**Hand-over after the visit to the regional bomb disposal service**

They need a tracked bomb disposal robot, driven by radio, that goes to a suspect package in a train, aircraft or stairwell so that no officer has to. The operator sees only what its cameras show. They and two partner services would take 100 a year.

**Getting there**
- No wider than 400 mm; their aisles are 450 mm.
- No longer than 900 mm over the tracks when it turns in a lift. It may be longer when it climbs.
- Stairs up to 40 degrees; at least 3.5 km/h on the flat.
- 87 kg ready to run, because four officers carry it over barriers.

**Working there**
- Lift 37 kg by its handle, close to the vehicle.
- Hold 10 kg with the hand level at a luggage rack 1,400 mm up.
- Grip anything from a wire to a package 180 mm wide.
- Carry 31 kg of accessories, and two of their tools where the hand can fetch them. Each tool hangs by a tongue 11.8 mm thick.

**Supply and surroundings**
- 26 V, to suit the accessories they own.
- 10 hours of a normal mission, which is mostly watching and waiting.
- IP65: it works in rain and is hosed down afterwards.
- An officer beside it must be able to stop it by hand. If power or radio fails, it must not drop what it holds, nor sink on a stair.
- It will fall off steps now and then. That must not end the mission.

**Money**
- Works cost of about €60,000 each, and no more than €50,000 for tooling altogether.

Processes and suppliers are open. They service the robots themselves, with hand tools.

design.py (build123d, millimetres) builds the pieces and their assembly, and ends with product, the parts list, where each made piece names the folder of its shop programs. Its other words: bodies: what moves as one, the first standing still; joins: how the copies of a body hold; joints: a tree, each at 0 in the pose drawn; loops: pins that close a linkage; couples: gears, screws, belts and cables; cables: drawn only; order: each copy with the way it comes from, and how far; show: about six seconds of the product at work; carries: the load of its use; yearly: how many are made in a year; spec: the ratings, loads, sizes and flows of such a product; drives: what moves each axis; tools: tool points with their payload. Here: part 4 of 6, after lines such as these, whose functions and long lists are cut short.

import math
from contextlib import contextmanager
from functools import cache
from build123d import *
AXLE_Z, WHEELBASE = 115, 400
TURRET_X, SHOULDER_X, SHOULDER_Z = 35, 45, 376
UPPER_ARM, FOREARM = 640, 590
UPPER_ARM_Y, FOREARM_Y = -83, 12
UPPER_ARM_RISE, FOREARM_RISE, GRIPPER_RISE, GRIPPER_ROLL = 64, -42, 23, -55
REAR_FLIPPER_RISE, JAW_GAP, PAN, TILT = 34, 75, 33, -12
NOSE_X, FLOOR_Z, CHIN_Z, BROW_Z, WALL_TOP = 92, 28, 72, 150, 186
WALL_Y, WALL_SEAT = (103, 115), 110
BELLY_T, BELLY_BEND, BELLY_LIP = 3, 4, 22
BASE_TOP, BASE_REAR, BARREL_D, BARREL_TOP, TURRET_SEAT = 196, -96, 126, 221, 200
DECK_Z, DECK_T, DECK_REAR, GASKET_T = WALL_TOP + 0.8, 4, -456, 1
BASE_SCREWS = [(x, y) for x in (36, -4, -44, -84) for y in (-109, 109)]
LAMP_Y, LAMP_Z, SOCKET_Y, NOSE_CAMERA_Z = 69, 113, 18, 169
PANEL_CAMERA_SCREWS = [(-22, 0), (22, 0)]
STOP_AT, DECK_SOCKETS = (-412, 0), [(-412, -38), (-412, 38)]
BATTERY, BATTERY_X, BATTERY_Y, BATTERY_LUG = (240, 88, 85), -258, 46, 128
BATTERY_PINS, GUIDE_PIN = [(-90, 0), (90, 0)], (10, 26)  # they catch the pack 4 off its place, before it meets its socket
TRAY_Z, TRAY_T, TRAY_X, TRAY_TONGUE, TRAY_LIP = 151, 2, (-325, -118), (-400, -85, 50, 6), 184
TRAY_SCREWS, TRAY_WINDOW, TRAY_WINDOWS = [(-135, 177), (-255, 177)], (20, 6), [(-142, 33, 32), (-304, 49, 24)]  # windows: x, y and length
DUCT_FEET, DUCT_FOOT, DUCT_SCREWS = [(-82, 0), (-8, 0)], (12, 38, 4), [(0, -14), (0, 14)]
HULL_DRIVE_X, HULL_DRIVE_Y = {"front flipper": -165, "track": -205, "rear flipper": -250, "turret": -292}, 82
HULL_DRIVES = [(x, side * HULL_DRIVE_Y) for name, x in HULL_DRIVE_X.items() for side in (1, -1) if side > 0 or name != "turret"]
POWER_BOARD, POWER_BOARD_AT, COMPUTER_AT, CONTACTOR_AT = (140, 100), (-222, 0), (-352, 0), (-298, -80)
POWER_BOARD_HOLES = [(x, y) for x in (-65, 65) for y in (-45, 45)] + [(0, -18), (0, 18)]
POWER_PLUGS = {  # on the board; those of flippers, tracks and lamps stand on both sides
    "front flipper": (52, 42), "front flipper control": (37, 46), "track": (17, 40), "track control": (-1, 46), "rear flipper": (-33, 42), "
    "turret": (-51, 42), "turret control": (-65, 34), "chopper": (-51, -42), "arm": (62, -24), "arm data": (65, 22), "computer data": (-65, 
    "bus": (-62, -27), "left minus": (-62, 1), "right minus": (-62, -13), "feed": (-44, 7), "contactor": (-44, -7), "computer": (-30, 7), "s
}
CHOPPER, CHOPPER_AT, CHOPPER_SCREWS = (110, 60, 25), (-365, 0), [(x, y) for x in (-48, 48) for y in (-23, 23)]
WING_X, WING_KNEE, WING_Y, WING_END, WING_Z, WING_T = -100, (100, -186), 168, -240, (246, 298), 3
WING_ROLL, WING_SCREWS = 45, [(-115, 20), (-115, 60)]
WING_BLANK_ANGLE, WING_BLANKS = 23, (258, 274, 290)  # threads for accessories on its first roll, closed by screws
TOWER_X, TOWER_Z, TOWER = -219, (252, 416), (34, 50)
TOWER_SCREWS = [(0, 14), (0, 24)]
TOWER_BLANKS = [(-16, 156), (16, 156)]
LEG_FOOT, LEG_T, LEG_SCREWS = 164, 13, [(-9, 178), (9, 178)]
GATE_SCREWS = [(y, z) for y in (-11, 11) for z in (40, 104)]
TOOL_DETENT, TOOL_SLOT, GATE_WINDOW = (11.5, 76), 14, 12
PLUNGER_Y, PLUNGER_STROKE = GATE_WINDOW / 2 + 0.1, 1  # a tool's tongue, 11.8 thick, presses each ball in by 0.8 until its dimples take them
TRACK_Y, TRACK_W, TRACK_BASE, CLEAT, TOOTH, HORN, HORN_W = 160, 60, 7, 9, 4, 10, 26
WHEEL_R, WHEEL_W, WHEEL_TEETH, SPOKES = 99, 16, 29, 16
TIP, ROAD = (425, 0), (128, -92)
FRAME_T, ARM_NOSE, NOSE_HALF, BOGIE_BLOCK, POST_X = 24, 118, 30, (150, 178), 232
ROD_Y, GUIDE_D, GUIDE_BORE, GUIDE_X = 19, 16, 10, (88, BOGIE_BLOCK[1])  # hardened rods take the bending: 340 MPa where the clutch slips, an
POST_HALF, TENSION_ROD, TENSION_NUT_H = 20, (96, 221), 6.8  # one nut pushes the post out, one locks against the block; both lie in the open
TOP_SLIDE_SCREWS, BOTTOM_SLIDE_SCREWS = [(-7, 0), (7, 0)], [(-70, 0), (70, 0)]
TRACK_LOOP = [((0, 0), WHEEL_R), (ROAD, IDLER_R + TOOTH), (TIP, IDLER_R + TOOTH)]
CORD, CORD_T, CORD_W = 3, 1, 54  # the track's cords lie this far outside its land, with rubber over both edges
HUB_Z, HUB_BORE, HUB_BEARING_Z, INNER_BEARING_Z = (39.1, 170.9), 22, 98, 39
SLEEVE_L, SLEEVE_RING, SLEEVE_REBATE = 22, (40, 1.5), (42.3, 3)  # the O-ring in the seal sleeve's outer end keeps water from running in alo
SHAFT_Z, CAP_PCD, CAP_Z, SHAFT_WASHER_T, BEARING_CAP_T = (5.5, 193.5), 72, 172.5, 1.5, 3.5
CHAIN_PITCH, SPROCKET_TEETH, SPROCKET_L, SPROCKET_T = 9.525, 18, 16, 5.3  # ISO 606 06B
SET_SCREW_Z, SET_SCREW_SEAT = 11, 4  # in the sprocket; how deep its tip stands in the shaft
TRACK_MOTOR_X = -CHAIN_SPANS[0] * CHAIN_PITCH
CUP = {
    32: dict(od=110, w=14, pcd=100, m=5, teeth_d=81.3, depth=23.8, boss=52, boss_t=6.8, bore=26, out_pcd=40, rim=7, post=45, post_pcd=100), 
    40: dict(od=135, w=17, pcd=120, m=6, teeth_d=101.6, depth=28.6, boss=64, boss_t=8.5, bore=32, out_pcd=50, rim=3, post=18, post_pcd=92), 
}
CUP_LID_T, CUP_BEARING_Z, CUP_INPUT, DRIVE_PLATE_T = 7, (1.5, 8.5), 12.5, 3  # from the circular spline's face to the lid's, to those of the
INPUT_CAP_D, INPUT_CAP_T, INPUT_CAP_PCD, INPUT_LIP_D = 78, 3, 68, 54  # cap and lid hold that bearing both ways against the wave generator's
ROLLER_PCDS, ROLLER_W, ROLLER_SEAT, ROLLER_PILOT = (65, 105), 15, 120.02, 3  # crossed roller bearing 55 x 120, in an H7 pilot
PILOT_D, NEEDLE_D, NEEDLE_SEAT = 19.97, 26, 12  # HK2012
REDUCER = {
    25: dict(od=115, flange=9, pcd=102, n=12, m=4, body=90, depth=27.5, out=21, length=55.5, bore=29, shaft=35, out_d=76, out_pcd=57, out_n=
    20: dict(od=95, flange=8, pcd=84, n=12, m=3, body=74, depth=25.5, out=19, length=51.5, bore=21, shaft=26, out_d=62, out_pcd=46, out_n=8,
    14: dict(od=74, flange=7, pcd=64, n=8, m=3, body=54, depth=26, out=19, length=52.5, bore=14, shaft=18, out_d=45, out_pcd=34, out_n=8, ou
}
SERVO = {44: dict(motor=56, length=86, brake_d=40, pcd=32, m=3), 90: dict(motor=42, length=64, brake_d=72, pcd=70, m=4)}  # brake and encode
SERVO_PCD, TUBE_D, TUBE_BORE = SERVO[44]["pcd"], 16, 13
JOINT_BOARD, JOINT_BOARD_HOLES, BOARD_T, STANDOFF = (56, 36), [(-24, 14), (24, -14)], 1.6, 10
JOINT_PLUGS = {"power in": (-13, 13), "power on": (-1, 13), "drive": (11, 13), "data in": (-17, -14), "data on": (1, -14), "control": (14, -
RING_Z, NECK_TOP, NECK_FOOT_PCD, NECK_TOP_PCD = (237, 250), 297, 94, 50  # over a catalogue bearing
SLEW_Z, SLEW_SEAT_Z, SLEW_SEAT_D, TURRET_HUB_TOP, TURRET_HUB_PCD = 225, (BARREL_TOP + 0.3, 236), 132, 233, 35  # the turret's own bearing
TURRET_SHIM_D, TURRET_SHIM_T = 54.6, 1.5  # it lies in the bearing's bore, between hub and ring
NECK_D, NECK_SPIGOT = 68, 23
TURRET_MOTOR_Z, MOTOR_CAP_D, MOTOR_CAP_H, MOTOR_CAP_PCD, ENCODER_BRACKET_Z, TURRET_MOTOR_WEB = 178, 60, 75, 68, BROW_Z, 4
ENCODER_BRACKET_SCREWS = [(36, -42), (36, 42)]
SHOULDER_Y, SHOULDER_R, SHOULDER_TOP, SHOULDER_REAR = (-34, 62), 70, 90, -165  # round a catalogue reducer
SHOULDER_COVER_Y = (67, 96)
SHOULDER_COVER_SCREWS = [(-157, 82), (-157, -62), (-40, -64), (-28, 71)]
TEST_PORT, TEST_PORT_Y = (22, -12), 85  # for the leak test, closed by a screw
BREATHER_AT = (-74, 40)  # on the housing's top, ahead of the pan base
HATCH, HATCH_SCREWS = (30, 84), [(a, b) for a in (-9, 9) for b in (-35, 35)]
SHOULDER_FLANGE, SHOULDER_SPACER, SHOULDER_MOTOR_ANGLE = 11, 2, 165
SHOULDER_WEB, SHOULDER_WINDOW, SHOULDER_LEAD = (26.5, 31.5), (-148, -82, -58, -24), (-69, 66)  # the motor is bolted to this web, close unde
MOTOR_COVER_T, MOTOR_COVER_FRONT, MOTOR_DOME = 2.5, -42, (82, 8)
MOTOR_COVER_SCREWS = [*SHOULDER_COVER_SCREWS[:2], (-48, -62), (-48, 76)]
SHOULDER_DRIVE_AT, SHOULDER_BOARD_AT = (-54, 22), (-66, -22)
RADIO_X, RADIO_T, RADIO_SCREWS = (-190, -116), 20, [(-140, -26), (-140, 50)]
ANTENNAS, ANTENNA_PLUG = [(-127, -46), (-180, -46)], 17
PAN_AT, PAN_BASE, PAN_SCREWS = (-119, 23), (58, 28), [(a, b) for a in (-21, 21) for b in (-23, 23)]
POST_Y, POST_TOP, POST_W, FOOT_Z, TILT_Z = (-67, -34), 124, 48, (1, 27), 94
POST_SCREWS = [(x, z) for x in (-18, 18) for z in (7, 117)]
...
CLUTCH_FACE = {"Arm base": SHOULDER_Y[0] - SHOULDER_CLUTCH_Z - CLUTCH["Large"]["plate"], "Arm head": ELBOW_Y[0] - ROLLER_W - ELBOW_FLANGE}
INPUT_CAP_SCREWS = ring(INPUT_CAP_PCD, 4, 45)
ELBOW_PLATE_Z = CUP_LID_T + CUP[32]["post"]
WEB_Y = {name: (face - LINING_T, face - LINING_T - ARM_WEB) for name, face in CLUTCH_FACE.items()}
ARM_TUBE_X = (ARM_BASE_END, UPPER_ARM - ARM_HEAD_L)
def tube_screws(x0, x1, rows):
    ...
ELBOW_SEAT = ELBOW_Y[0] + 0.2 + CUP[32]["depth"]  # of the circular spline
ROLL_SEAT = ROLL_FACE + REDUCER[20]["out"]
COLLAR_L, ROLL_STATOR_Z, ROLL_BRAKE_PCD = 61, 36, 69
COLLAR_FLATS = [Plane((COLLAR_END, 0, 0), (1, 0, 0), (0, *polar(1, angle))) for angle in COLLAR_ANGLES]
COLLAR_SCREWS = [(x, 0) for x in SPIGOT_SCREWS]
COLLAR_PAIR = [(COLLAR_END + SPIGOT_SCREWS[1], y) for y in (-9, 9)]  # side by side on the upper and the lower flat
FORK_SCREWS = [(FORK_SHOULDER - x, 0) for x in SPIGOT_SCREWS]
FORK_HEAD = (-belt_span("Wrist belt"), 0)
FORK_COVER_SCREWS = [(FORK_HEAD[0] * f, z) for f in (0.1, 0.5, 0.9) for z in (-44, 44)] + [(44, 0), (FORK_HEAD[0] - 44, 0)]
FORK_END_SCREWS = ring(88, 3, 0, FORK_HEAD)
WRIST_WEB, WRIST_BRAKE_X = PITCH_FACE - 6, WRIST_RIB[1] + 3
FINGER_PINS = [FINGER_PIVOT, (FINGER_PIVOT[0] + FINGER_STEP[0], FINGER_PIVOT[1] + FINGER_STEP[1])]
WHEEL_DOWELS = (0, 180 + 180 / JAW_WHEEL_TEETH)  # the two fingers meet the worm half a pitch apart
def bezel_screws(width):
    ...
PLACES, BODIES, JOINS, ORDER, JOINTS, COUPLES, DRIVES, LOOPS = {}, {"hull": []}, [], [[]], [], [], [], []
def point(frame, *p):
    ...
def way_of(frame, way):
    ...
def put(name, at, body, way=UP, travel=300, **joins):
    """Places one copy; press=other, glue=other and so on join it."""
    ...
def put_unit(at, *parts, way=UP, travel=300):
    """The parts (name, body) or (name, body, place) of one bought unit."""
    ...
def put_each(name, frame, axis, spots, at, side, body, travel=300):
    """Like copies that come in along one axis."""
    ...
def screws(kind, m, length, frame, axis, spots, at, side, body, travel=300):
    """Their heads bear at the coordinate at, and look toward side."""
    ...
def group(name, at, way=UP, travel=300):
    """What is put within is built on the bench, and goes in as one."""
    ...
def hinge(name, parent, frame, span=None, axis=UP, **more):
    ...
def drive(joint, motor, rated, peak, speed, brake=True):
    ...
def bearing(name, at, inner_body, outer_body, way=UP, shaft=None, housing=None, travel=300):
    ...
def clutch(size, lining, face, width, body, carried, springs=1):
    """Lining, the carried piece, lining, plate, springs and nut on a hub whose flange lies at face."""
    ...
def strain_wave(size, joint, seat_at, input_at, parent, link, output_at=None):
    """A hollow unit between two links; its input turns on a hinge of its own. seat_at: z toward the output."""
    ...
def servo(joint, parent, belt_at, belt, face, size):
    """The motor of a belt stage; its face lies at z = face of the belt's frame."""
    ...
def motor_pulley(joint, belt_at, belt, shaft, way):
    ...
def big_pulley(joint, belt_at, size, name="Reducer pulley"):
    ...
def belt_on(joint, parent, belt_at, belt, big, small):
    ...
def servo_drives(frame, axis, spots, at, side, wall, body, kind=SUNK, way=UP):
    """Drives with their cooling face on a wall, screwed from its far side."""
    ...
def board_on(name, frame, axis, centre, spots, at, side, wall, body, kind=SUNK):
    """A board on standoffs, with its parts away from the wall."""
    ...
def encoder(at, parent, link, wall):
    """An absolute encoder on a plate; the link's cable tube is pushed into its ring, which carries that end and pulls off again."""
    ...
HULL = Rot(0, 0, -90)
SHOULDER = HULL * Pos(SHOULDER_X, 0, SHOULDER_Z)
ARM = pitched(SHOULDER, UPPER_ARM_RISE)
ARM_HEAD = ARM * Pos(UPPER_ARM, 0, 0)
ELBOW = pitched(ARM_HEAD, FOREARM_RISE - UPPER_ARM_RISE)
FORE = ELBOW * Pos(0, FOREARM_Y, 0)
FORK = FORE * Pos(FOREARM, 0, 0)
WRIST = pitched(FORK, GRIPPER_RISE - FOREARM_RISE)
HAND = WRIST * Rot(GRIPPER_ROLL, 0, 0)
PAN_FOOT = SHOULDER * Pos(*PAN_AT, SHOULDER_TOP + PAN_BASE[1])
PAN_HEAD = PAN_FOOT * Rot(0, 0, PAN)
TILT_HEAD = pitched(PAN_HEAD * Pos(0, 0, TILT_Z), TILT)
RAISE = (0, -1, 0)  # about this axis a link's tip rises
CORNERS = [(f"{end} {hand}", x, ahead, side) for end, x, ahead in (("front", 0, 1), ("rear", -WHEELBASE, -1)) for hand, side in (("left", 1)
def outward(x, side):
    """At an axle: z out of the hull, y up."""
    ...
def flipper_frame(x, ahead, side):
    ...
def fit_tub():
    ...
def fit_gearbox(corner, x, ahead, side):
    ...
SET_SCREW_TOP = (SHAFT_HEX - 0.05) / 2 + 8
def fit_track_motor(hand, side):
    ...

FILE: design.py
def fit_floor():
    put_each("Chain tensioner", HULL, "Z", TENSIONERS, FLOOR_Z + BELLY_T, 1, "hull")
    put_each("Brake chopper", HULL, "Z", [CHOPPER_AT], FLOOR_Z + BELLY_T, 1, "hull")
    screws(SUNK, 3, 8, HULL, "Z", FLOOR_SCREWS, FLOOR_Z, -1, "hull")
    put("Cable duct", HULL, "hull")
    screws(SUNK, 3, 10, HULL, "Z", DUCT_BOLTS, FLOOR_Z, -1, "hull")
    put_each("Duct nut", HULL, "Z", DUCT_BOLTS, FLOOR_Z + BELLY_T + DUCT_FOOT[2], 1, "hull")


def idler(at, way, body):
    copy = put("Idler", at * lay("Z", at=way * WHEEL_Z, side=way), body)
    screws(SUNK, 6, 16, at, "Z", ORIGIN, way * TRACK_W / 2, way, body)
    return copy


def fit_flipper(corner, x, ahead, side, motor_sprocket):
    box, (frame, rise), flipper, shaft_body = outward(x, side), flipper_frame(x, ahead, side), corner + " flipper", corner + " wheel"
    hub_at, across = box * Rot(0, 0, -ahead * side * rise), (0, 0, side)
    first = (box.inverse() * frame * loop_places(TRACK_LOOP, TRACK_TEETH, CORD)[0]).position
    mesh, notch = math.degrees(math.atan2(first.Y, first.X)), 360 / WHEEL_TEETH
    turn = min(range(0, 360, 360 // SPROCKET_TEETH), key=lambda a: abs((mesh - a + notch / 2) % notch - notch / 2))  # wheel in its track, sprocket in its chain
    shaft_at = box * Rot(0, 0, turn)
    sleeve_at = box * Pos(0, 0, HUB_BEARING_Z + 12)
    put("Seal sleeve", sleeve_at, flipper)
    put("Sleeve O-ring", sleeve_at * Pos(0, 0, SLEEVE_L - SLEEVE_REBATE[1] + SLEEVE_RING[1] / 2), flipper)
    with group(corner + " inner wheel", box):
        inner_at = box * Rot(0, 0, mesh) * lay("Z", at=TRACK_Y - WHEEL_Z, side=-1)
        inner_wheel = put("Spoked wheel", inner_at, corner + " inner wheel")
        bearing("Bearing 6908", box * Pos(0, 0, TRACK_Y - WHEEL_Z - 14), flipper, corner + " inner wheel", DOWN, housing=inner_wheel)
        put("Bearing cap", inner_at, corner + " inner wheel")
        screws(SUNK, 5, 12, inner_at, "Z", ring(CAP_PCD, 6), WHEEL_W + BEARING_CAP_T, 1, corner + " inner wheel")
    put("Wheel spacer", box * Pos(0, 0, TRACK_Y - WHEEL_Z - 2), flipper)
    idlers = {}
    with group(corner + " frame", box):
        arm = put("Flipper arm", frame * Rot(180 * (ahead * side > 0), 0, 0), flipper)
        JOINS.extend([rod, arm, "press"] for rod in put_each("Guide rod", frame, "X", GUIDES, GUIDE_X[0], 1, flipper))
        with group(corner + " bogie", frame, (1, 0, 0)):  # its rod is screwed home in the arm by the two nuts, jammed together
            bogie = put("Bogie", frame, flipper)
            for nut_x in (BOGIE_BLOCK[1], POST_X - POST_HALF - TENSION_NUT_H):
                put("Tension nut", frame * lay("X", at=nut_x), flipper, (0, 1, 0))
            put("Tension rod", frame * lay("X", at=TENSION_ROD[1]), flipper, DOWN)
        for name, at, spots in (("Top slide", TOP_SLIDE, TOP_SLIDE_SCREWS), ("Bottom slide", BOTTOM_SLIDE, BOTTOM_SLIDE_SCREWS)):
            put(name, frame * at, flipper)
            screws(CAP, 4, 12, frame * at, "Z", spots, 5, 1, flipper)
        for name, centre in (("tip idler", TIP), ("road wheel", ROAD)):
            at, body = frame * Pos(*centre), f"{corner} {name}"
            bearing("Bearing 6001", at * lay("Z", at=-4, side=-1), body, flipper, housing=bogie)
            put("Idler axle", at, body)
            bearing("Bearing 6001", at * Pos(0, 0, 4), body, flipper, housing=bogie)
            idlers[body] = idler(at, ahead * side, body)
            hinge(body, flipper, at, axis=(0, 0, -ahead))
    put("Small lock nut", hub_at * Pos(0, 0, HUB_NUT_Z), flipper)
    z = SHAFT_Z[0] + SPROCKET_L * (ahead > 0)
    lean = turn - 60 * round(turn / 60)  # the set screw's flat looks up
    sprocket_at, lift = box * Rot(0, 0, lean) * Pos(0, 0, z), (*polar(1, 90 - lean), 0)
    put("Shaft washer", box * Pos(0, 0, SHAFT_Z[0] + 2 * SPROCKET_L), shaft_body, [(0, 0, -5), (0, 300, 0)])
    if ahead < 0:
        put("Sprocket spacer", box * Pos(0, 0, z + SPROCKET_L), shaft_body, [(0, 0, -3), (0, 300, 0)])
    sprocket = put("Sprocket", sprocket_at, shaft_body, [(0, 0, -3), (*polar(300, 90 - lean), 0)] if ahead > 0 else lift)
    put("Track shaft", box * Rot(0, 0, lean), shaft_body)
    screws(SET, 5, 8 + SET_SCREW_SEAT, sprocket_at, "Y", [(0, SET_SCREW_Z)], SET_SCREW_TOP, 1, shaft_body, 30)
    put("Shaft washer", box * Pos(0, 0, CAP_Z - SHAFT_WASHER_T), shaft_body)
    cord = put("Track cord", frame, flipper, "opened")
    track = put("Track", frame, flipper, "opened", overmould=cord)  # endless: it goes on from the side, before the outer wheels shut its horns in
    for name, centre in (("tip idler", TIP), ("road wheel", ROAD)):
        idler(frame * Pos(*centre), -ahead * side, f"{corner} {name}")
    with group(corner + " drive wheel", box):
        wheel = put("Spoked wheel", shaft_at * Pos(0, 0, TRACK_Y + WHEEL_Z), shaft_body)
        put("Wheel cap", shaft_at, shaft_body)
        screws(SUNK, 5, 12, shaft_at, "Z", ring(CAP_PCD, 6), TRACK_Y + TRACK_W / 2 + 5, 1, shaft_body)
    put("Wheel washer", shaft_at * Pos(0, 0, SHAFT_Z[1] + 0.5), shaft_body)
    screws(BUTTON, 6, 12, shaft_at, "Z", ORIGIN, SHAFT_Z[1] + 2.1, 1, shaft_body)
    start = min(x, TRACK_MOTOR_X)
    chain = put("Front chain" if ahead > 0 else "Rear chain", HULL * lay("Y", (start, AXLE_Z), side * (z + SPROCKET_T / 2)), "hull", "threaded")
    hinge(shaft_body, "hull", box, axis=across)
    hinge(corner + " inner wheel", flipper, box, axis=across)
    COUPLES.append({"follows": shaft_body, "drive": corner.split()[1] + " track motor", "between": [sprocket, motor_sprocket], "belt": chain})
    for body, copy in {**idlers, corner + " inner wheel": inner_wheel}.items():
        COUPLES.append({"follows": body, "drive": shaft_body, "between": [copy, wheel], "belt": track})


def fit_tray():
    top = TRAY_Z + TRAY_T
    with group("tray", HULL):
        tray = put("Tray", HULL, "hull")
        for side in (-1, 1):
            JOINS.extend([nut, tray, "press"] for nut in put_each("Clinch nut", HULL, "Y", TRAY_SCREWS, side * (TRAY_Y - TRAY_T), -side, "hull", 20))
            servo_drives(HULL, "Z", [p for p in HULL_DRIVES if p[1] * side > 0], top, 1, TRAY_T, "hull", BUTTON, [(0, -12 * side, 0), (0, 0, 300)])
        put("Contactor", HULL * Pos(*CONTACTOR_AT, top), "hull")
        put("Main computer", HULL * Pos(*COMPUTER_AT, top), "hull")
        screws(BUTTON, 3, 8, HULL, "Z", TRAY_UNIT_SCREWS, TRAY_Z, -1, "hull")
        board_on("Power board", HULL, "Z", POWER_BOARD_AT, POWER_BOARD_HOLES, top, 1, TRAY_T, "hull", BUTTON)
    for side in (-1, 1):
        screws(SUNK, 5, 20, HULL, "Y", TRAY_SCREWS, side * WALL_Y[1], side, "hull", 25)


def fit_turret_base():
    axis = HULL * Pos(TURRET_X, 0, 0)
    belt_at = axis * lay("Z", at=TURRET_SEAT - input_end(25), side=-1) * Rot(0, 0, 180)
    with group("turret base", HULL):
        put("Turret base", HULL, "hull")
        put_each("Panel camera", HULL, "X", [(0, NOSE_CAMERA_Z)], NOSE_X, 1, "hull")
        screws(BUTTON, 3, 8, HULL, "X", about([(0, NOSE_CAMERA_Z)], PANEL_CAMERA_SCREWS), NOSE_X + 3, 1, "hull")
        strain_wave(25, "turret", axis * Pos(0, 0, TURRET_SEAT), belt_at, "hull", "turret")
        screws(BUTTON, 4, 16, axis, "Z", FLANGE_SCREWS, TURRET_SEAT + REDUCER[25]["flange"], 1, "hull")
        big = big_pulley("turret", belt_at, 25)
        motor = servo("turret", "hull", belt_at, "Turret belt", TURRET_SEAT - input_end(25) - TURRET_MOTOR_Z, 44)
        screws(BUTTON, 3, 8, HULL, "Z", ring(SERVO_PCD, 4, 45, TURRET_MOTOR_AT), TURRET_MOTOR_Z - TURRET_MOTOR_WEB, -1, "hull")
        belt_on("turret", "hull", belt_at, "Turret belt", big, motor_pulley("turret", belt_at, "Turret belt", motor[1], UP))
        put("Motor cap", HULL * Pos(*TURRET_MOTOR_AT, BASE_TOP), "hull")
        screws(BUTTON, 3, 8, HULL, "Z", ring(MOTOR_CAP_PCD, 2, 90, TURRET_MOTOR_AT), BASE_TOP + 4, 1, "hull")
        with group("turret encoder", HULL, DOWN):
            put("Encoder bracket", axis * Pos(0, 0, ENCODER_BRACKET_Z), "hull")
            magnet = encoder(axis * lay("Z", at=ENCODER_BRACKET_Z - 2, side=-1), "hull", "turret", 2)
        screws(BUTTON, 3, 8, axis, "Z", ENCODER_BRACKET_SCREWS, ENCODER_BRACKET_Z - 2, -1, "hull")
        put("Slew seat", axis, "hull")
        screws(CAP, 4, 25, axis, "Z", SEAT_SCREWS, SLEW_Z - 8, 1, "hull")
        put("Turret hub", axis, "turret")
        screws(SUNK, 4, 10, axis, "Z", output_ring(25), SLEW_Z - 0.5, 1, "turret")
        put_unit(axis * Pos(0, 0, SLEW_Z), ("Crossed roller outer ring", "hull"), ("Crossed roller inner ring", "turret"))
        screws(CAP, 5, 16, axis, "Z", ring(ROLLER_PCDS[1], 8), SLEW_Z + ROLLER_W - 5.4, 1, "hull")
        put("Turret shim", axis * Pos(0, 0, TURRET_HUB_TOP - TURRET_SHIM_T), "turret")
        turret_ring = put("Turret ring", axis, "turret")
        screws(CAP, 5, 12, axis, "Z", ring(ROLLER_PCDS[0], 8, 22.5), RING_Z[1] - 7.4, 1, "turret")
        screws(CAP, 6, 20, axis, "Z", ring(TURRET_HUB_PCD, 8), RING_Z[1] - 8.4, 1, "turret")
        JOINS.append([magnet, put("Cable tube", axis * Pos(0, 0, ENCODER_BRACKET_Z - 11), "turret", glue=turret_ring), "press"])
    screws(CAP, 5, 16, HULL, "Z", BASE_SCREWS, BASE_TOP - 3, 1, "hull")
    hinge("turret", "hull", axis * Pos(0, 0, TURRET_SEAT), (-200, 200))
    drive("turret", motor, 87, 229, 25)


def fit_deck():
    deck = HULL * Pos(0, 0, DECK_Z)
    put("Deck gasket", HULL * Pos(0, 0, WALL_TOP), "hull")
    with group("deck", HULL):
        plate = put("Deck", deck, "hull")
        JOINS.extend([nut, plate, "press"] for nut in put_each("Clinch nut", deck, "Z", DECK_NUTS, 0, -1, "hull"))
        put_each("Guide pin", deck, "Z", about(BATTERIES, BATTERY_PINS), DECK_T, 1, "hull")
        put_each("Accessory socket", deck, "Z", DECK_SOCKETS, DECK_T, 1, "hull")
        put_each("Battery socket", deck, "Z", about(BATTERIES, [BATTERY_LEAD]), DECK_T, 1, "hull")
        put_each("Socket nut", deck, "Z", DECK_SOCKETS + about(BATTERIES, [BATTERY_LEAD]), 0, -1, "hull")
        put_each("Stop button", deck, "Z", [STOP_AT], DECK_T, 1, "hull")
        put_each("Switch nut", deck, "Z", [STOP_AT], 0, -1, "hull")
    screws(SUNK, 5, 12, deck, "Z", LID_SCREWS, DECK_T, 1, "hull")
    put_each("Battery", deck, "Z", BATTERIES, DECK_T, 1, "hull")
    screws(CAP, 5, 16, deck, "Z", about(BATTERIES, BATTERY_SCREWS), DECK_T + 6, 1, "hull")


def fit_magazine(hand, side):
    tower = HULL * Pos(TOWER_X, side * (WING_Y - WING_T - TOWER[1] / 2), TOWER_Z[0])
    with group(hand + " magazine", HULL):
        put(hand + " magazine tower", tower, "hull")
        for y in (-1, 1):
            put_each("Ball plunger", tower, "Y", [TOOL_DETENT], y * PLUNGER_Y, y, "hull")
        put("Magazine gate", tower * lay("X", at=TOWER[0] / 2), "hull")
        screws(BUTTON, 3, 8, tower, "X", GATE_SCREWS, TOWER[0] / 2 + 2, 1, "hull")
        screws(BUTTON, 3, 5, tower, "X", TOWER_BLANKS, TOWER[0] / 2, 1, "hull")
        put(hand + " wing", HULL, "hull", DOWN)
        screws(BUTTON, 5, 10, tower, "Y", TOWER_SCREWS, side * (TOWER[1] / 2 + WING_T), side, "hull")
        screws(BUTTON, 3, 5, HULL, wing_roll(side), [(z, 0) for z in WING_BLANKS], 0, 1, "hull", 20)
    screws(BUTTON, 5, 12, HULL, "Z", [(x, side * y) for x, y in WING_SCREWS], WING_FOOT_Z + WING_T, 1, "hull")
    screws(SUNK, 5, 20, HULL, "Y", about([(TOWER_X, 0)], LEG_SCREWS), side * (WALL_Y[1] + LEG_T), side, "hull")


def block_camera(name, at, body):
    front = at * lay("X", at=CAMERA_FRONT)
    put(name + " camera", front, body)
    bezel = put(name + " camera bezel", front, body)
    screws(BUTTON, 3, 8, front, "Z", bezel_screws(CAMERAS[name][0]), 4, 1, body)
    put(name + " LED ring", front * Pos(0, 0, 9), body, glue=bezel)


def small_camera(at, body):
    long, _, high = SMALL_CAMERA
    case = put("Small camera case", at, body)
    screws(CAP, 3, 20, at, "Z", SMALL_CAMERA_SCREWS, 16, 1, body)
    put("Bullet camera", at * lay("X", (-6, high / 2), long / 2), body, glue=case)
    put("LED panel", at * lay("X", (18, high / 2), long / 2), body, glue=case)


def actuator(at, turned_at, joint, parent):
    """Screwed behind a wall; z toward its output."""
    motor = put_unit(at, ("Camera actuator case", parent), ("Camera actuator output", joint, turned_at), way=DOWN)
    screws(SUNK, 3, 8, at, "Z", ring(ACTUATOR_PCDS[1], 3), ACTUATOR_WALL, 1, parent)
    drive(joint, motor, 2, 4, 60, False)


def fit_pan_tilt():
    with group("pan base", PAN_FOOT):
        put("Pan base", PAN_FOOT, "turret")
        actuator(PAN_FOOT * Pos(0, 0, -ACTUATOR_WALL), PAN_HEAD * Pos(0, 0, -ACTUATOR_WALL), "pan", "turret")
    screws(CAP, 3, 25, PAN_FOOT, "Z", PAN_SCREWS, -7, 1, "turret")
    put("Pan bracket", PAN_HEAD, "pan")
    screws(CAP, 3, 25, PAN_HEAD, "Z", ring(ACTUATOR_PCDS[0], 3, 90), FOOT_Z[1] - 5, 1, "pan")
    screws(BUTTON, 3, 5, PAN_HEAD, "X", FOOT_BLANKS, POST_W / 2, 1, "pan")
    face = POST_Y[1] - ACTUATOR_WALL
    output = TILT_HEAD * lay("Y", at=face) * Rot(0, 0, -60)
    actuator(PAN_HEAD * lay("Y", (0, TILT_Z), face), output, "tilt", "pan")
    put("Pan camera case", TILT_HEAD, "tilt", (0, 1, 0))
    screws(CAP, 3, 30, output, "Z", ring(ACTUATOR_PCDS[0], 3, 30), -20, -1, "tilt")
    block_camera("Pan", TILT_HEAD, "tilt")
    put("Post cover", PAN_HEAD, "pan", RAISE)
    screws(SUNK, 3, 8, PAN_HEAD, "Y", POST_SCREWS, POST_Y[0] - 3, -1, "pan")
    hinge("pan", "turret", PAN_HEAD, (-175 - PAN, 175 - PAN))
    hinge("tilt", "pan", TILT_HEAD, (-90 - TILT, 90 - TILT), RAISE)


def crossed_roller(frame, turned_frame, y, housing, link):
    put_unit(frame * lay("Y", at=y, side=-1), ("Crossed roller outer ring", housing), ("Crossed roller inner ring", link, turned_frame * lay("Y", at=y, side=-1)))
    screws(CAP, 5, 16, frame, "Y", ring(ROLLER_PCDS[1], 8), y - ROLLER_W + 5.4, -1, housing)


def cup_reducer(joint, size, frame, turned_frame, y, motor_angle, housing, hub):
    """A cup set with its input shaft, lid and bearing cap; the upper arm is on its flexspline. Gives the frame of the input's end, and the lid."""
    cup, title, shaft_body, seat_at = CUP[size], joint.capitalize(), joint + " input", frame * lay("Y", at=y)
    input_at, lid_at = seat_at * Pos(0, 0, cup["w"] + CUP_INPUT) * Rot(0, 0, -motor_angle), seat_at * Pos(0, 0, cup["w"])
    put("Pilot bearing", seat_at * Pos(0, 0, 4 - cup["depth"] - NEEDLE_SEAT), "upper arm", press=hub)
    flexspline = put(f"Flexspline {size}", turned_frame * lay("Y", at=y), "upper arm")
    screws(CAP, cup["m"], 4 + 2 * cup["m"], turned_frame, "Y", ring(cup["out_pcd"], 8), y - cup["depth"] + cup["boss_t"], 1, "upper arm")
    put(f"Circular spline {size}", seat_at, housing)
    with group(shaft_body, input_at):
        shaft = put(title + " input shaft", input_at, shaft_body)
        generator = put(f"Wave generator {size}", seat_at, shaft_body, DOWN, press=shaft)
    lid = put(title + " reducer lid", lid_at, housing)
    screws(CAP, cup["m"], 30, lid_at, "Z", spline_ring(size), cup["rim"], 1, housing)
    bearing("Bearing 6809", lid_at * Pos(0, 0, CUP_BEARING_Z[0]), shaft_body, housing, shaft=shaft, housing=lid)
    put("Input bearing cap", lid_at, housing)
    screws(SUNK, 3, 8, lid_at, "Z", INPUT_CAP_SCREWS, CUP_LID_T + INPUT_CAP_T, 1, housing)
    put_each(title + " plate post", input_at, "Z", lid_posts(size), CUP_LID_T - CUP_INPUT, 1, housing)
    hinge(shaft_body, housing, input_at)
    COUPLES.append({"follows": shaft_body, "drive": joint, "ratio": 160 if housing == "turret" else -160, "between": [generator, flexspline], "unit": True})
    return input_at, lid

def fit_shoulder_drive(belt_at):
    """The motor on the housing's web, its belt, and the plate with the electronics. Gives the motor and the encoder's ring."""
    belt, spline_y, (under, over) = "Shoulder belt", SHOULDER_SEAT + CUP[40]["w"], SHOULDER_WEB
    plate_y = spline_y + CUP_LID_T + CUP[40]["post"]
    top = plate_y + DRIVE_PLATE_T
    big = big_pulley("shoulder", belt_at, 25)
    motor = servo("shoulder", "turret", belt_at, belt, under - spline_y - CUP_INPUT, 90)
    screws(BUTTON, 4, 10, SHOULDER, "Y", ring(SERVO[90]["pcd"], 4, 45 + SHOULDER_MOTOR_ANGLE, SHOULDER_MOTOR_AT), over, 1, "turret")
    belt_on("shoulder", "turret", belt_at, belt, big, motor_pulley("shoulder", belt_at, belt, motor[1], UP))
    with group("shoulder plate", SHOULDER, (0, 1, 0)):
        put("Shoulder drive plate", SHOULDER * Pos(0, plate_y, 0), "turret")
        magnet = encoder(SHOULDER * lay("Y", at=top), "turret", "upper arm", DRIVE_PLATE_T)
        servo_drives(SHOULDER, "Y", [SHOULDER_DRIVE_AT], top, 1, DRIVE_PLATE_T, "turret", BUTTON)
        board_on("Joint board", SHOULDER, "Y", SHOULDER_BOARD_AT, JOINT_BOARD_HOLES, top, 1, DRIVE_PLATE_T, "turret", BUTTON)
    screws(BUTTON, 4, 10, SHOULDER, "Y", turned_by(SHOULDER_MOTOR_ANGLE, lid_posts(40)), top, 1, "turret")
    put("Shoulder motor cover", SHOULDER, "turret", RAISE)
    screws(BUTTON, 3, 8, SHOULDER, "Y", MOTOR_COVER_SCREWS, SHOULDER_Y[0] - MOTOR_COVER_T, -1, "turret")
    return motor, magnet


def fit_elbow_drive(input_at, lid):
    """Motor, brake and encoder, in line with the reducer. Gives the motor and the encoder's ring."""
    along, shaft_body = lambda z: input_at * Pos(0, 0, z - CUP_INPUT), "elbow input"
    plate_at = along(ELBOW_PLATE_Z)
    rotor = put("Elbow rotor sleeve", input_at, shaft_body)
    screws(CAP, 3, 10, input_at, "Z", ring(REDUCER[25]["in_pcd"], 6), 4, 1, shaft_body)
    motor = frameless(along(ELBOW_STATOR_Z), "Elbow motor", "elbow", shaft_body, lid)
    with group("elbow plate", plate_at):
        put("Elbow drive plate", plate_at, "elbow")
        magnet = encoder(plate_at * lay("Z", side=-1), "elbow", "upper arm", DRIVE_PLATE_T)
        brake = frameless(along(ELBOW_PLATE_Z - ELBOW_BRAKE[1]), "Elbow brake", "elbow", shaft_body, None, DOWN)
        screws(BUTTON, 3, 8, plate_at, "Z", ring(ELBOW_BRAKE_PCD, 3, 60), DRIVE_PLATE_T, 1, "elbow")
    screws(BUTTON, 4, 10, plate_at, "Z", lid_posts(32), DRIVE_PLATE_T, 1, "elbow")
    JOINS.extend([[motor[1], rotor, "glue"], [brake[1], rotor, "glue"]])
    return motor, magnet


def fit_shoulder():
    axis, hub_at = HULL * Pos(TURRET_X, 0, 0), ARM * lay("Y", at=SHOULDER_Y[0], side=-1)
    put("Turret neck", axis, "turret")
    screws(CAP, 6, 16, axis, "Z", ring(NECK_FOOT_PCD, 6), RING_Z[1] + 7, 1, "turret")
    with group("shoulder", HULL):
        housing = put("Shoulder housing", SHOULDER, "turret")
        put("Shoulder spigot", axis, "turret", DOWN)
        screws(CAP, 5, 30, axis, "Z", ring(NECK_TOP_PCD, 8, 22.5), NECK_TOP - NECK_SPIGOT, -1, "turret")
    for spoke in NECK_SPOKES:
        screws(SUNK, 6, 16, axis, spoke, ORIGIN, NECK_D / 2, 1, "turret", 30)
    crossed_roller(SHOULDER, ARM, SHOULDER_Y[0], "turret", "upper arm")
    hub = put("Shoulder hub", hub_at, "upper arm", DOWN)
    screws(CAP, 5, 16, hub_at, "Z", ring(ROLLER_PCDS[0], 8, 22.5), 5.4 - SHOULDER_FLANGE, -1, "upper arm")
    belt_at, _ = cup_reducer("shoulder", 40, SHOULDER, ARM, SHOULDER_SEAT, SHOULDER_MOTOR_ANGLE, "turret", hub)
    motor, magnet = fit_shoulder_drive(belt_at)
    put("Arm rest", SHOULDER, "turret", (0.75, 0, 0.66), glue=housing)
    put("Clutch spacer", hub_at * Pos(0, 0, ROLLER_W), "upper arm")
    put("Large clutch plate", hub_at * Pos(0, 0, SHOULDER_CLUTCH_Z), "upper arm")
    hinge("shoulder", "turret", SHOULDER, (-25 - UPPER_ARM_RISE, 155 - UPPER_ARM_RISE), RAISE, moves="upper arm")
    drive("shoulder", motor, 382, 810, 15)  # the peak is where the clutch slips; the reducer bears 841
    return magnet


def close_shoulder():
    put("Shoulder cover", SHOULDER, "turret", (0, 1, 0))
    screws(BUTTON, 3, 10, SHOULDER, "Y", SHOULDER_COVER_SCREWS, SHOULDER_COVER_Y[0], 1, "turret")
    screws(BUTTON, 4, 8, SHOULDER, "Y", [TEST_PORT], TEST_PORT_Y, 1, "turret")
    put_each("Breather", SHOULDER, "Z", [BREATHER_AT], SHOULDER_TOP, 1, "turret", 30)
    put("Shoulder hatch", SHOULDER * HATCH_PLANE.location, "turret")
    screws(BUTTON, 3, 8, SHOULDER, HATCH_PLANE, HATCH_SCREWS, 3, 1, "turret")
    put("Radio", SHOULDER, "turret", (0, 1, 0))
    screws(BUTTON, 4, 25, SHOULDER, "Y", RADIO_SCREWS, SHOULDER_COVER_Y[0] + RADIO_T, 1, "turret")
    for x, z in ANTENNAS:
        put("Antenna", SHOULDER * Pos(x, SHOULDER_COVER_Y[0] + RADIO_T + ANTENNA_PLUG, z), "turret", (0, 1, 0))


def arm_end(frame, name, joint, size, way, magnet):
    """A base or head on its clutch, with the strap that carries the cable tube; way: toward the arm's tube."""
    body, spots, post = "upper arm", [(way * x, z) for x, z in STRAP_SCREWS], STRAP_POSTS[name]

    def sealed_end():
        with group(name.lower(), frame, RAISE):
            copy = put(name, frame, body)
            put(joint + " clutch seal", frame * lay("Y", at=CLUTCH_FACE[name] + 1), body, press=copy)
        return copy

    clutch(size, joint + " clutch lining", frame * lay("Y", at=CLUTCH_FACE[name], side=-1), ARM_WEB, body, sealed_end)
    strap_y = WEB_Y[name][1] - post
    put_each(joint + " strap post", frame, "Y", spots, WEB_Y[name][1], -1, body)
    strap = put("Tube strap", frame * Pos(0, strap_y, 0) * Rot(0, 90 - 90 * way, 0), body, RAISE)
    screws(BUTTON, 3, 10, frame, "Y", spots, strap_y - STRAP_T, -1, body)
    JOINS.append([magnet, put(joint + " cable tube", frame * lay("Y", at=strap_y - STRAP_T), body, DOWN, glue=strap), "press"])


def fit_upper_arm(magnet):
    arm_end(ARM, "Arm base", "Shoulder", "Large", 1, magnet)
    close_shoulder()
    put("Arm base cover", ARM, "upper arm", RAISE)
    screws(SUNK, 3, 8, ARM, "Y", ARM_BASE_SCREWS, ARM_SIDE - ARM_COVER_T, -1, "upper arm")
    screws(CAP, 4, 6, ARM, "X", ARM_FOOT_SCREWS, ARM_BASE_END, 1, "upper arm", 30)
    tube = ARM * Pos(0, UPPER_ARM_Y, 0)
    put("Upper arm tube", tube, "upper arm", (1, 0, 0))
    for axis, side, x in (("Z", -1, PAD_X[0]), ("Y", 1, PAD_X[1])):
        put("Arm pad", pad := tube * lay(axis, (x, 0), side * ARM_AF / 2, side), "upper arm")
        screws(SUNK, 3, 10, pad, "Z", PAD_SCREWS, PAD[2], 1, "upper arm")
    with group("elbow", ARM, (1, 0, 0)):
        arm_end(ARM_HEAD, "Arm head", "Elbow", "Small", -1, fit_elbow())
        close_elbow()
        with group("arm head cover", ARM, RAISE):
            put("Arm head cover", ARM_HEAD, "upper arm")
            board_on("Joint board", ARM_HEAD, "Y", ARM_BOARD_AT, JOINT_BOARD_HOLES, ARM_SIDE, 1, ARM_COVER_T, "upper arm")
        screws(SUNK, 3, 8, ARM_HEAD, "Y", ARM_HEAD_SCREWS, ARM_SIDE - ARM_COVER_T, -1, "upper arm")
    for side in (-1, 1):
        screws(BUTTON, 5, 10, tube, "Z", tube_screws(*ARM_TUBE_X, ARM_SCREW_ROWS), side * ARM_AF / 2, side, "upper arm")


def fit_elbow():
    hub_at = ARM_HEAD * lay("Y", at=ELBOW_Y[0] - ROLLER_W, side=-1)
    put("Elbow housing", ELBOW, "elbow")
    crossed_roller(ELBOW, ARM_HEAD, ELBOW_Y[0], "elbow", "upper arm")
    hub = put("Elbow hub", hub_at, "upper arm")
    screws(CAP, 5, 12, hub_at, "Z", ring(ROLLER_PCDS[0], 8, 22.5), ELBOW_FLANGE - 5.4, 1, "upper arm")
    motor, magnet = fit_elbow_drive(*cup_reducer("elbow", 32, ELBOW, ARM_HEAD, ELBOW_SEAT, 0, "elbow", hub))
    foot = FORE * Pos(0, 0, ELBOW_R)
    with group("elbow camera", FORE):
        put("Camera foot", foot, "elbow")
        put("Elbow camera case", case := foot * Pos(0, 0, CAMERA_FOOT_T + CAMERAS["Elbow"][0] / 2) * Rot(90, 0, 0), "elbow", (0, 1, 0))
        screws(CAP, 3, 10, foot, "Z", ring(ACTUATOR_PCDS[0], 3, -30), 3.5, -1, "elbow")
        block_camera("Elbow", case, "elbow")
    screws(CAP, 3, 8, foot, "Z", CAMERA_FOOT_SCREWS, CAMERA_FOOT_T - 3.5, 1, "elbow")
    bend = FOREARM_RISE - UPPER_ARM_RISE
    hinge("elbow", "upper arm", ELBOW, (-175 - bend, 95 - bend), RAISE)
    drive("elbow", motor, 178, 440, 20)  # the peak is where the clutch slips; the reducer bears 484
    return magnet


def close_elbow():
    put("Elbow side plate", ELBOW, "elbow", (0, 1, 0))
    screws(SUNK, 3, 10, ELBOW, "Y", ELBOW_SIDE_SCREWS, ELBOW_Y[1] + ELBOW_PLATE_T, 1, "elbow")
    with group("elbow cover", ELBOW, (0, 1, 0)):
        put("Elbow cover", ELBOW, "elbow")
        servo_drives(ELBOW, "Y", [ELBOW_DRIVE_AT], ELBOW_COVER_Y - 3, -1, 3, "elbow")
    screws(CAP, 3, 20, ELBOW, "Y", ELBOW_COVER_SCREWS, ELBOW_COVER_Y - 5, 1, "elbow")


def frameless(at, name, parent, rotor_body, housing, way=UP):
    copies = put_unit(at, (name + (" stator" if "motor" in name else " magnet"), parent), (name + (" rotor" if "motor" in name else " hub"), rotor_body), way=way)
    if housing:
        JOINS.append([copies[0], housing, "glue"])
    return copies


def fit_forearm():
    unit, along = REDUCER[20], lambda x, side=1: FORE * lay("X", at=x, side=side)
    seat_at, input_at = along(ROLL_SEAT), along(ROLL_SEAT + input_end(20))
    collar_at, posts = seat_at * Rot(0, 0, 90), ring(ROLL_BRAKE_PCD, 3, 90)
    plate_at = collar_at * Pos(0, 0, COLLAR_L + 3 + ROLL_POST)
    with group("forearm", FORE, (1, 0, 0)):
        collar = put("Forearm collar", collar_at, "forearm")
        motor = frameless(seat_at * Pos(0, 0, ROLL_STATOR_Z), "Forearm motor", "forearm", "forearm roll input", collar)
        brake = frameless(collar_at * Pos(0, 0, COLLAR_L), "Forearm brake", "forearm", "forearm roll input", None)
        put_each("Encoder post", collar_at, "Z", posts, COLLAR_L + 3, 1, "forearm")
        with group("forearm reducer", seat_at, DOWN):
            strain_wave(20, "forearm roll", along(ROLL_SEAT, -1), input_at, "forearm", "elbow")
            rotor = put("Forearm rotor sleeve", input_at, "forearm roll input")
            screws(CAP, 3, 45, input_at, "Z", ring(unit["in_pcd"], 3), 41, 1, "forearm roll input")
        JOINS.extend([[motor[1], rotor, "glue"], [brake[1], rotor, "glue"]])
        screws(CAP, 3, 14, seat_at, "Z", flange_ring(20), -unit["flange"], -1, "forearm")
        neck = put("Forearm neck", along(ELBOW_NOSE), "elbow", DOWN)
        screws(CAP, 4, 14, FORE, "X", output_ring(20), ROLL_FACE - 8, -1, "elbow")
        with group("forearm encoder", plate_at):
            put("Roll encoder plate", plate_at, "forearm")
            magnet = encoder(plate_at * Pos(0, 0, 2), "forearm", "elbow", 2)
        screws(BUTTON, 3, 8, plate_at, "Z", posts, 2, 1, "forearm")
        JOINS.append([magnet, put("Forearm cable tube", along(ROLL_FACE - 8), "elbow", DOWN, glue=neck), "press"])
    screws(CAP, 6, 16, FORE, "X", NECK_SCREWS, ELBOW_NOSE + 5, 1, "elbow")
    with group("forearm tube", FORE, (1, 0, 0)):
        put("Forearm tube", FORE, "forearm")
        servo_drives(FORE, "Z", [(x, 0) for x in FOREARM_DRIVES], TUBE_WALL - FOREARM_AF / 2, 1, TUBE_WALL, "forearm", way=(1, 0, 0))
    fit_wrist()
    for side in (-1, 1):
        screws(BUTTON, 4, 8, FORE, "Z", COLLAR_PAIR + about([(FOREARM, 0)], FORK_SCREWS), side * FOREARM_AF / 2, side, "forearm")
    for flat in COLLAR_FLATS:
        screws(BUTTON, 4, 8, FORE, flat, COLLAR_SCREWS, FOREARM_AF / 2, 1, "forearm", 30)
    screws(BUTTON, 3, 5, FORE, COLLAR_FLATS[0], FOREARM_BLANKS, FOREARM_AF / 2, 1, "forearm", 30)
    hinge("forearm roll", "elbow", seat_at, (-180, 180), moves="forearm")
    drive("forearm roll", motor, 52, 120, 40)


def fit_wrist():
    unit, input_y = REDUCER[20], FORK_SEAT + input_end(20)
    belt_at = FORK * lay("Y", at=input_y) * Rot(0, 0, 180)
    with group("wrist", FORE, (1, 0, 0)):
        put("Wrist fork", FORK, "forearm")
        strain_wave(20, "wrist", FORK * lay("Y", at=FORK_SEAT, side=-1), belt_at, "forearm", "wrist", WRIST * lay("Y", at=FORK_SEAT, side=-1))
        screws(CAP, 3, 14, FORK, "Y", flange_ring(20), FORK_SEAT - unit["flange"], -1, "forearm")
        big = big_pulley("wrist", belt_at, 20, "Wrist pulley")
        with group("wrist pitch motor", FORK, (0, 1, 0)):
            put("Wrist motor plate", FORK * Pos(FORK_HEAD[0], FORK_MOTOR_Y, 0), "forearm")
            motor = servo("wrist", "forearm", belt_at, "Wrist belt", FORK_MOTOR_Y - input_y, 44)
            screws(BUTTON, 3, 8, FORK, "Y", ring(SERVO_PCD, 4, 45, FORK_HEAD), FORK_MOTOR_Y + 3, 1, "forearm")
            small = motor_pulley("wrist", belt_at, "Wrist belt", motor[1], UP)
        screws(BUTTON, 3, 8, FORK, "Y", about([FORK_HEAD], FORK_PLATE_SCREWS), FORK_MOTOR_Y + 3, 1, "forearm")
        belt_on("wrist", "forearm", belt_at, "Wrist belt", big, small)
        put("Fork cover", FORK, "forearm", (0, 1, 0))
        screws(SUNK, 3, 8, FORK, "Y", FORK_COVER_SCREWS, FORK_Y[1] + FORK_COVER_T, 1, "forearm")
        put("Fork end cover", FORK, "forearm", RAISE)
        screws(SUNK, 3, 6, FORK, "Y", FORK_END_SCREWS, FORK_HEAD_Y, -1, "forearm")
        housing = put("Wrist housing", WRIST, "wrist", RAISE)
        screws(CAP, 4, 12, WRIST, "Y", output_ring(20), WRIST_WEB, -1, "wrist")
        put("Short cable tube", WRIST * lay("Y", at=WRIST_WEB), "wrist", DOWN, glue=housing)
        fit_gripper_roll(housing)
    fold = GRIPPER_RISE - FOREARM_RISE
    hinge("wrist", "forearm", WRIST, (-110 - fold, 110 - fold), RAISE)
    drive("wrist", motor, 52, 120, 30)


def fit_gripper_roll(housing):
    unit, along = REDUCER[14], lambda x, side=1: WRIST * lay("X", at=x, side=side)
    input_at = along(WRIST_SEAT - input_end(14), -1)
    brake = frameless(along(WRIST_BRAKE_X), "Gripper brake", "wrist", "gripper roll input", housing)
    motor = frameless(along(WRIST_BRAKE_X + 9), "Gripper motor", "wrist", "gripper roll input", housing)
    stator, rotor = put_unit(along(WRIST_RIB[0]), ("Slip ring stator", "wrist"), ("Slip ring rotor", "gripper"))
    with group("gripper reducer", along(0)):
        strain_wave(14, "gripper roll", along(WRIST_SEAT), input_at, "wrist", "gripper", HAND * lay("X", at=WRIST_SEAT))
        sleeve_ = put("Wrist rotor sleeve", input_at, "gripper roll input")
        screws(CAP, 3, 30, input_at, "Z", ring(unit["in_pcd"], 3), 26, 1, "gripper roll input")
    screws(CAP, 3, 14, WRIST, "X", flange_ring(14), WRIST_SEAT + unit["flange"], 1, "wrist")
    with group("wrist nose", WRIST, (1, 0, 0)):
        nose = put("Wrist nose", WRIST, "wrist")
        put("Roll seal", along(WRIST_NOSE - ROLL_SEAL[2]), "wrist", press=nose)
        put("Roll encoder reader", along(WRIST_NOSE - ROLL_SEAL[2], -1), "wrist", glue=nose)
    screws(CAP, 3, 20, WRIST, "X", WRIST_NOSE_SCREWS, WRIST_NOSE - 3.5, 1, "wrist")
    with group("gripper flange", WRIST, (1, 0, 0)):
        flange = put("Gripper flange", HAND * lay("X") * Rot(0, 0, 90), "gripper")
        put("Roll encoder ring", HAND * lay("X", at=ROLL_RING_X), "gripper", DOWN, glue=flange)
    screws(SUNK, 3, 10, HAND, "X", output_ring(14), PALM_X[0], 1, "gripper")
    JOINS.extend([[motor[1], sleeve_, "glue"], [brake[1], sleeve_, "glue"], [stator, housing, "glue"], [rotor, flange, "glue"]])
    with group("wrist cover", WRIST, RAISE):
        put("Wrist cover", WRIST, "wrist")
        servo_drives(WRIST, "Y", WRIST_DRIVES, -WRIST_W / 2, 1, 3, "wrist")
        board_on("Joint board", WRIST, "Y", WRIST_BOARD_AT, JOINT_BOARD_HOLES, -WRIST_W / 2, 1, 3, "wrist")
    screws(SUNK, 3, 8, WRIST, "Y", WRIST_COVER_SCREWS, -WRIST_W / 2 - 3, -1, "wrist")
    small_camera(WRIST * Pos(WRIST_CAMERA_X, 0, WRIST_H / 2), "wrist")
    hinge("gripper roll", "wrist", along(WRIST_SEAT), moves="gripper")
    drive("gripper roll", motor, 10, 36, 60)


def finger_link(at, body):
    link = put("Finger link", at, body)
    for side in (-1, 1):
        JOINS.extend([bush, link, "press"] for bush in put_each("Link bush", at, "Z", LINK_EYES, side * LINK_T / 2, side, body))
    return link


def fit_gripper():
    angle, half = finger_angle(JAW_GAP), PALM_T / 2
    worm_at = HAND * lay("X", at=FINGER_PIVOT[0]) * Rot(0, 0, -JAW_WHEEL_TEETH * (angle + 90))
    with group("palm", HAND, (1, 0, 0)):
        palm = put("Palm", HAND, "gripper")
        motor = put_unit(HAND * lay("X", at=JAW_MOTOR_X), ("Jaw motor case", "gripper"), ("Jaw motor shaft", "jaw worm", worm_at), way=DOWN)
        screws(SUNK, 3, 8, HAND, "X", JAW_MOTOR_SCREWS, PALM_ISLAND, 1, "gripper")
        put("Thrust washer", HAND * lay("X", at=PALM_ISLAND), "gripper")
        worm = put("Jaw worm", worm_at, "jaw worm")
    screws(CAP, 4, PALM_SCREW_SEAT + 5, HAND, "X", PALM_SCREWS, PALM_X[0] + PALM_SCREW_SEAT, 1, "gripper")
    with group("palm plate", HAND, (1, 0, 0)):
        plate = put("Palm plate", HAND * Pos(PALM_X[1], 0, 0), "gripper")
        put("Worm bush", HAND * lay("X", at=PALM_X[1], side=-1), "gripper", press=plate)
    screws(SUNK, 3, 12, HAND, "X", PALM_PLATE_SCREWS, PALM_X[1] + PALM_PLATE_T, 1, "gripper")
    hinge("jaw worm", "gripper", worm_at)
    wheels = []
    for k, (finger, jaw, stay) in enumerate((("jaws", "first jaw", "first stay"), ("second finger", "second jaw", "second stay"))):
        side = HAND * Rot(180 * k, 0, 0)
        inner, outer = [side * Pos(*pin) * Rot(0, 0, angle) for pin in FINGER_PINS]
        with group(finger + " link", side, (0, 1, 0)):
            link = finger_link(inner, finger)
            wheels.append(put("Finger wheel", inner * Rot(0, 0, -WHEEL_DOWELS[k]), finger, (1, 0, 0) if k else (-1, 0, 0)))
            put("Wheel dowel", inner * Pos(FINGER_DOWEL, 0, -LINK_T / 2), finger, press=link)
        with group(stay, outer, (1, 0, 0)):
            finger_link(outer, stay)
        JOINS.extend([pin, palm, "press"] for pin in put_each("Palm pin", side, "Z", FINGER_PINS, -half, 1, "gripper"))
        jaw_at = inner * Pos(FINGER_L, 0, 0) * Rot(0, 0, -angle)
        with group(jaw, side, (1, 0, 0)):
            tip = put("Jaw", jaw_at, jaw)
            for pad in ("Jaw pad", "Heel pad"):
                put(pad, jaw_at * lay("Y", at=JAW_PAD_T - JAW_FACE, side=-1), jaw, glue=tip)
        JOINS.extend([pin, tip, "press"] for pin in put_each("Jaw pin", jaw_at, "Z", [(0, 0), FINGER_STEP], -JAW_W / 2, 1, jaw))
        hinge(finger, "gripper", inner, None if k else (finger_angle(0) - angle, finger_angle(JAW_OPEN) - angle))
        hinge(stay, "gripper", outer)
        hinge(jaw, finger, jaw_at)
        LOOPS.append({"between": [stay, jaw], "at": point(jaw_at, *FINGER_STEP, 0), "axis": way_of(side, UP)})
    small_camera(HAND * Pos(*PALM_CAMERA_AT, half), "gripper")
    COUPLES.append({"follows": "jaw worm", "drive": "jaws", "ratio": -JAW_WHEEL_TEETH, "between": [worm, wheels[0]]})
    COUPLES.append({"follows": "second finger", "drive": "jaw worm", "ratio": -1 / JAW_WHEEL_TEETH, "between": [wheels[1], worm]})
    drive("jaws", motor, 35, 56, 9, False)  # both fingers together: they close with up to 335 N on each jaw, which the worm keeps


fit_tub()
for corner in CORNERS:
    fit_gearbox(*corner)
fit_floor()
MOTOR_SPROCKETS = {side: fit_track_motor(hand, side) for hand, side in (("left", 1), ("right", -1))}
for corner in CORNERS:
    fit_flipper(*corner, MOTOR_SPROCKETS[corner[3]][corner[2] < 0])
fit_tray()
fit_turret_base()
fit_deck()
fit_magazine("Left", 1)
fit_magazine("Right", -1)
fit_upper_arm(fit_shoulder())
fit_forearm()
fit_gripper()
fit_pan_tilt()


# ======================================================================== cables

CABLES = []


def run(body, frame, *points, aside=(0, 0, 0)):
    return [(body, frame, p, aside) for p in points]


def cable(d, *runs, shift=0, finish="black rubber"):
    stops = [(body, Vector(point(frame, *(Vector(p) + shift * Vector(aside))))) for part in runs for body, frame, p, aside in part]
    legs = [(q - p).normalized() for (_, p), (_, q) in zip(stops, stops[1:])]
    ways = [(u + v).normalized() for u, v in zip(legs[:1] + legs, legs + legs[-1:])]
    CABLES.append({"d": d, "finish": finish, "through": [[body, [round(v, 2) for v in p], [round(v, 3) for v in way]] for (body, p), way in zip(stops, ways)]})


def in_hull(d, *points, side=1):
    cable(d, run("hull", HULL, *[(x, side * y, z) for x, y, z in points]))


def hull_plug(name, out=(0, 0), z=172):
    """Where a lead leaves its plug on the power board."""
    return POWER_BOARD_AT[0] + POWER_PLUGS[name][0] + out[0], POWER_PLUGS[name][1] + out[1], z


def joint_plug(centre, name, y):
    return centre[0] + JOINT_PLUGS[name][0], y, centre[1] + JOINT_PLUGS[name][1]


def drive_leads(name, d, side):
    """Supply, and CAN with the stop line, from the power board to a drive."""
    x, supply, control = HULL_DRIVE_X[name], hull_plug(name, (0, 8), 169), hull_plug(name + " control")
    in_hull(d, supply, (supply[0], 62, 170), ((supply[0] + x) / 2, 74, 171), (x, 84, 165), side=side)
    in_hull(2.5, control, (control[0], 58, 175), ((control[0] + x) / 2 - 4, 76, 177), (x - 8, 90, 165), side=side)

def wire_hull():
    x = HULL_DRIVE_X
    for side in (-1, 1):
        for name, d in (("front flipper", 4), ("track", 7), ("rear flipper", 4)):
            drive_leads(name, d, side)
        in_hull(4, (x["front flipper"] + 8, 90, 165), (-146, 76, 172), (-140, 57, 168), (-139, 43, 153), (-142, 39.5, 115), (-160, 42, 80), (-180, 62, 60), (-172, 78, 56), (-161, 79, 56), side=side)  # front flipper motor
        in_hull(4, (x["rear flipper"] - 8, 72, 165), (-267, 64, 170), (-288, 57, 168), (-298, 42, 153), (-294, 37, 115), (-262, 42, 80), (-222, 60, 60), (-228, 78, 56), (-239, 79, 56), side=side)  # rear flipper motor
        in_hull(8, (x["track"] - 12, 80, 165), (-232, 72, 176), (-262, 60, 179), (-288, 55, 175), (-303, 54, 160), (-304, 54, 140), side=side)  # track motor, brake and encoder
        in_hull(2, (0, 48, 141.2), (0, 37, 141.2), (-1, 32, 145), (-5, 33, 151), (-16, 40, 154), (-60, 52, 156), (-120, 62, 160), (-142, 72, 168), (x["front flipper"] + 12, 82, 165), side=side)  # flipper encoders
        in_hull(2, (-400, 48, 141.2), (-400, 37, 141.2), (-403, 32, 145), (-407, 33, 152), (-404, 42, 157), (-390, 46, 157), (-325, 50, 160), (-285, 62, 160), (-272, 64, 168), (x["rear flipper"] - 14, 78, 165), side=side)
        in_hull(2.5, (74, 69, 113), (69, 66, 116), (64, 54, 130), (46, 51, 143), (20, 48, 156), (-70, 46, 158), (-120, 34, 162), (-150, 12, 174), hull_plug("lamp"), side=side)  # lamp
        in_hull(4, (76, 18, 113), (66, 18, 110), (58, 16, 90), (46, 14, 56), (26, 13, 44), (0, 12.5, 43), (-90, 12.5, 43), (-130, 18, 39), (-170, 26, 38), (-270, 28, 44), (-300, 30, 80), (-308, 34, 125), (-309, 42, 152), (-312, 41, 166), (-322, 35, 170), side=side)  # nose socket, to the computer
        in_hull(3, (-412, 38, 175), (-416, 38, 164), (-432, 30, 160), (-446, 34, 162), (-440, 46, 166), (-400, 45, 168), (-350, 44, 168), (-336, 35, 170), side=side)  # deck socket; the deck's leads are long enough to stand it on edge
    for y, minus in ((BATTERY_Y, "left minus"), (-BATTERY_Y, "right minus")):
        hand = math.copysign(1, y)
        in_hull(6, (-235, y - 6 * hand, 179.5), (-226, y - 13 * hand, 179.8), (-205, 24 * hand, 182), (-190, 14 * hand, 182), (-210, 6 * hand, 182), (-262, 6 * hand - 4, 181), hull_plug(minus))  # pack's minus
        in_hull(6, (-253, y, 179.5), (-263, y - 3 * hand, 179.8), (-278, y * 0.7, 181), (-296, y * 0.3 - 12, 180), (-301 - 4 * hand, -44, 180), (-308 - 4 * hand, -64, 176))  # pack's plus, to the contactor
    in_hull(8, (-288, -64, 174), (-287, -48, 174), hull_plug("bus"))  # from the contactor
    in_hull(3, (-296, -64, 164), (-296, -52, 166), (-297, -20, 170), (-280, 6, 177), hull_plug("feed"))  # from its battery side, for the logic
    in_hull(3, (-276, -72, 178), (-268, -60, 179), (-266, -22, 178), hull_plug("contactor"))  # its coil and mirror contact
    in_hull(5, hull_plug("chopper", (0, -8), 169), (-276, -60, 168), (-296, -60, 164), (-320, -58, 161), (-333, -56, 150), (-336, -44, 120), (-340, -30, 80), (-345, -20, 56))  # brake chopper
    in_hull(3, hull_plug("computer"), (-262, 10, 177), (-290, 9, 177), (-307, 8, 170))  # computer's supply, precharge line and bus voltage
    in_hull(4, hull_plug("computer data"), (-296, 19, 175), (-307, 20, 170))  # CAN, Ethernet, video, enable and watch lines
    drive_leads("turret", 4, 1)
    in_hull(3.5, (x["turret"] + 10, 90, 165), (-272, 84, 170), (-230, 86, 182), (-170, 84, 180), (-125, 70, 168), (-90, 46, 164), (-68, 28, 163), (-63.5, 25.5, 174), (-63.5, 25, 186), (-63.5, 22, 200))  # turret motor and brake
    in_hull(2, (15, 0, 144), (4, 8, 150), (-14, 34, 154), (-60, 48, 157), (-100, 54, 158), (-150, 62, 158), (-255, 63, 158), (-272, 63, 160), (-281, 67, 168), (x["turret"] + 4, 78, 165))  # turret encoder
    in_hull(2.5, (82, 0, 167), (77, -2, 167), (73, -9, 167), (66, -24, 167), (44, -38, 165), (-30, -42, 163), (-120, -50, 157), (-200, -56, 156), (-286, -40, 157), (-298, -28, 160), (-307, -24, 168))  # nose camera
    in_hull(2.5, (-482, 60, 113), (-474, 57, 117), (-467, 40, 140), (-450, 22, 154), (-410, 22, 166), (-397, 26, 170))  # tail camera
    in_hull(4, (-476, 0, 113), (-466, 2, 119), (-456, 8, 144), (-432, 14, 160), (-410, 15, 168), (-397, 14, 170))  # tail socket
    in_hull(4, (-412, 0, 159), (-420, -4, 153), (-436, -14, 154), (-428, -24, 166), (-396, -20, 181), (-310, -12, 181), (-262, -12, 178), hull_plug("stop button"))  # stop button, both contacts
    in_hull(4, (-467, -60, 113), (-462, -56, 116), (-460, -48, 128), (-457, -46, 144), (-440, -50, 156), (-370, -43, 158), (-330, -42, 168), (-304, -38, 176), (-288, -12, 178), (-258, 2, 177), hull_plug("main switch"))  # main switch
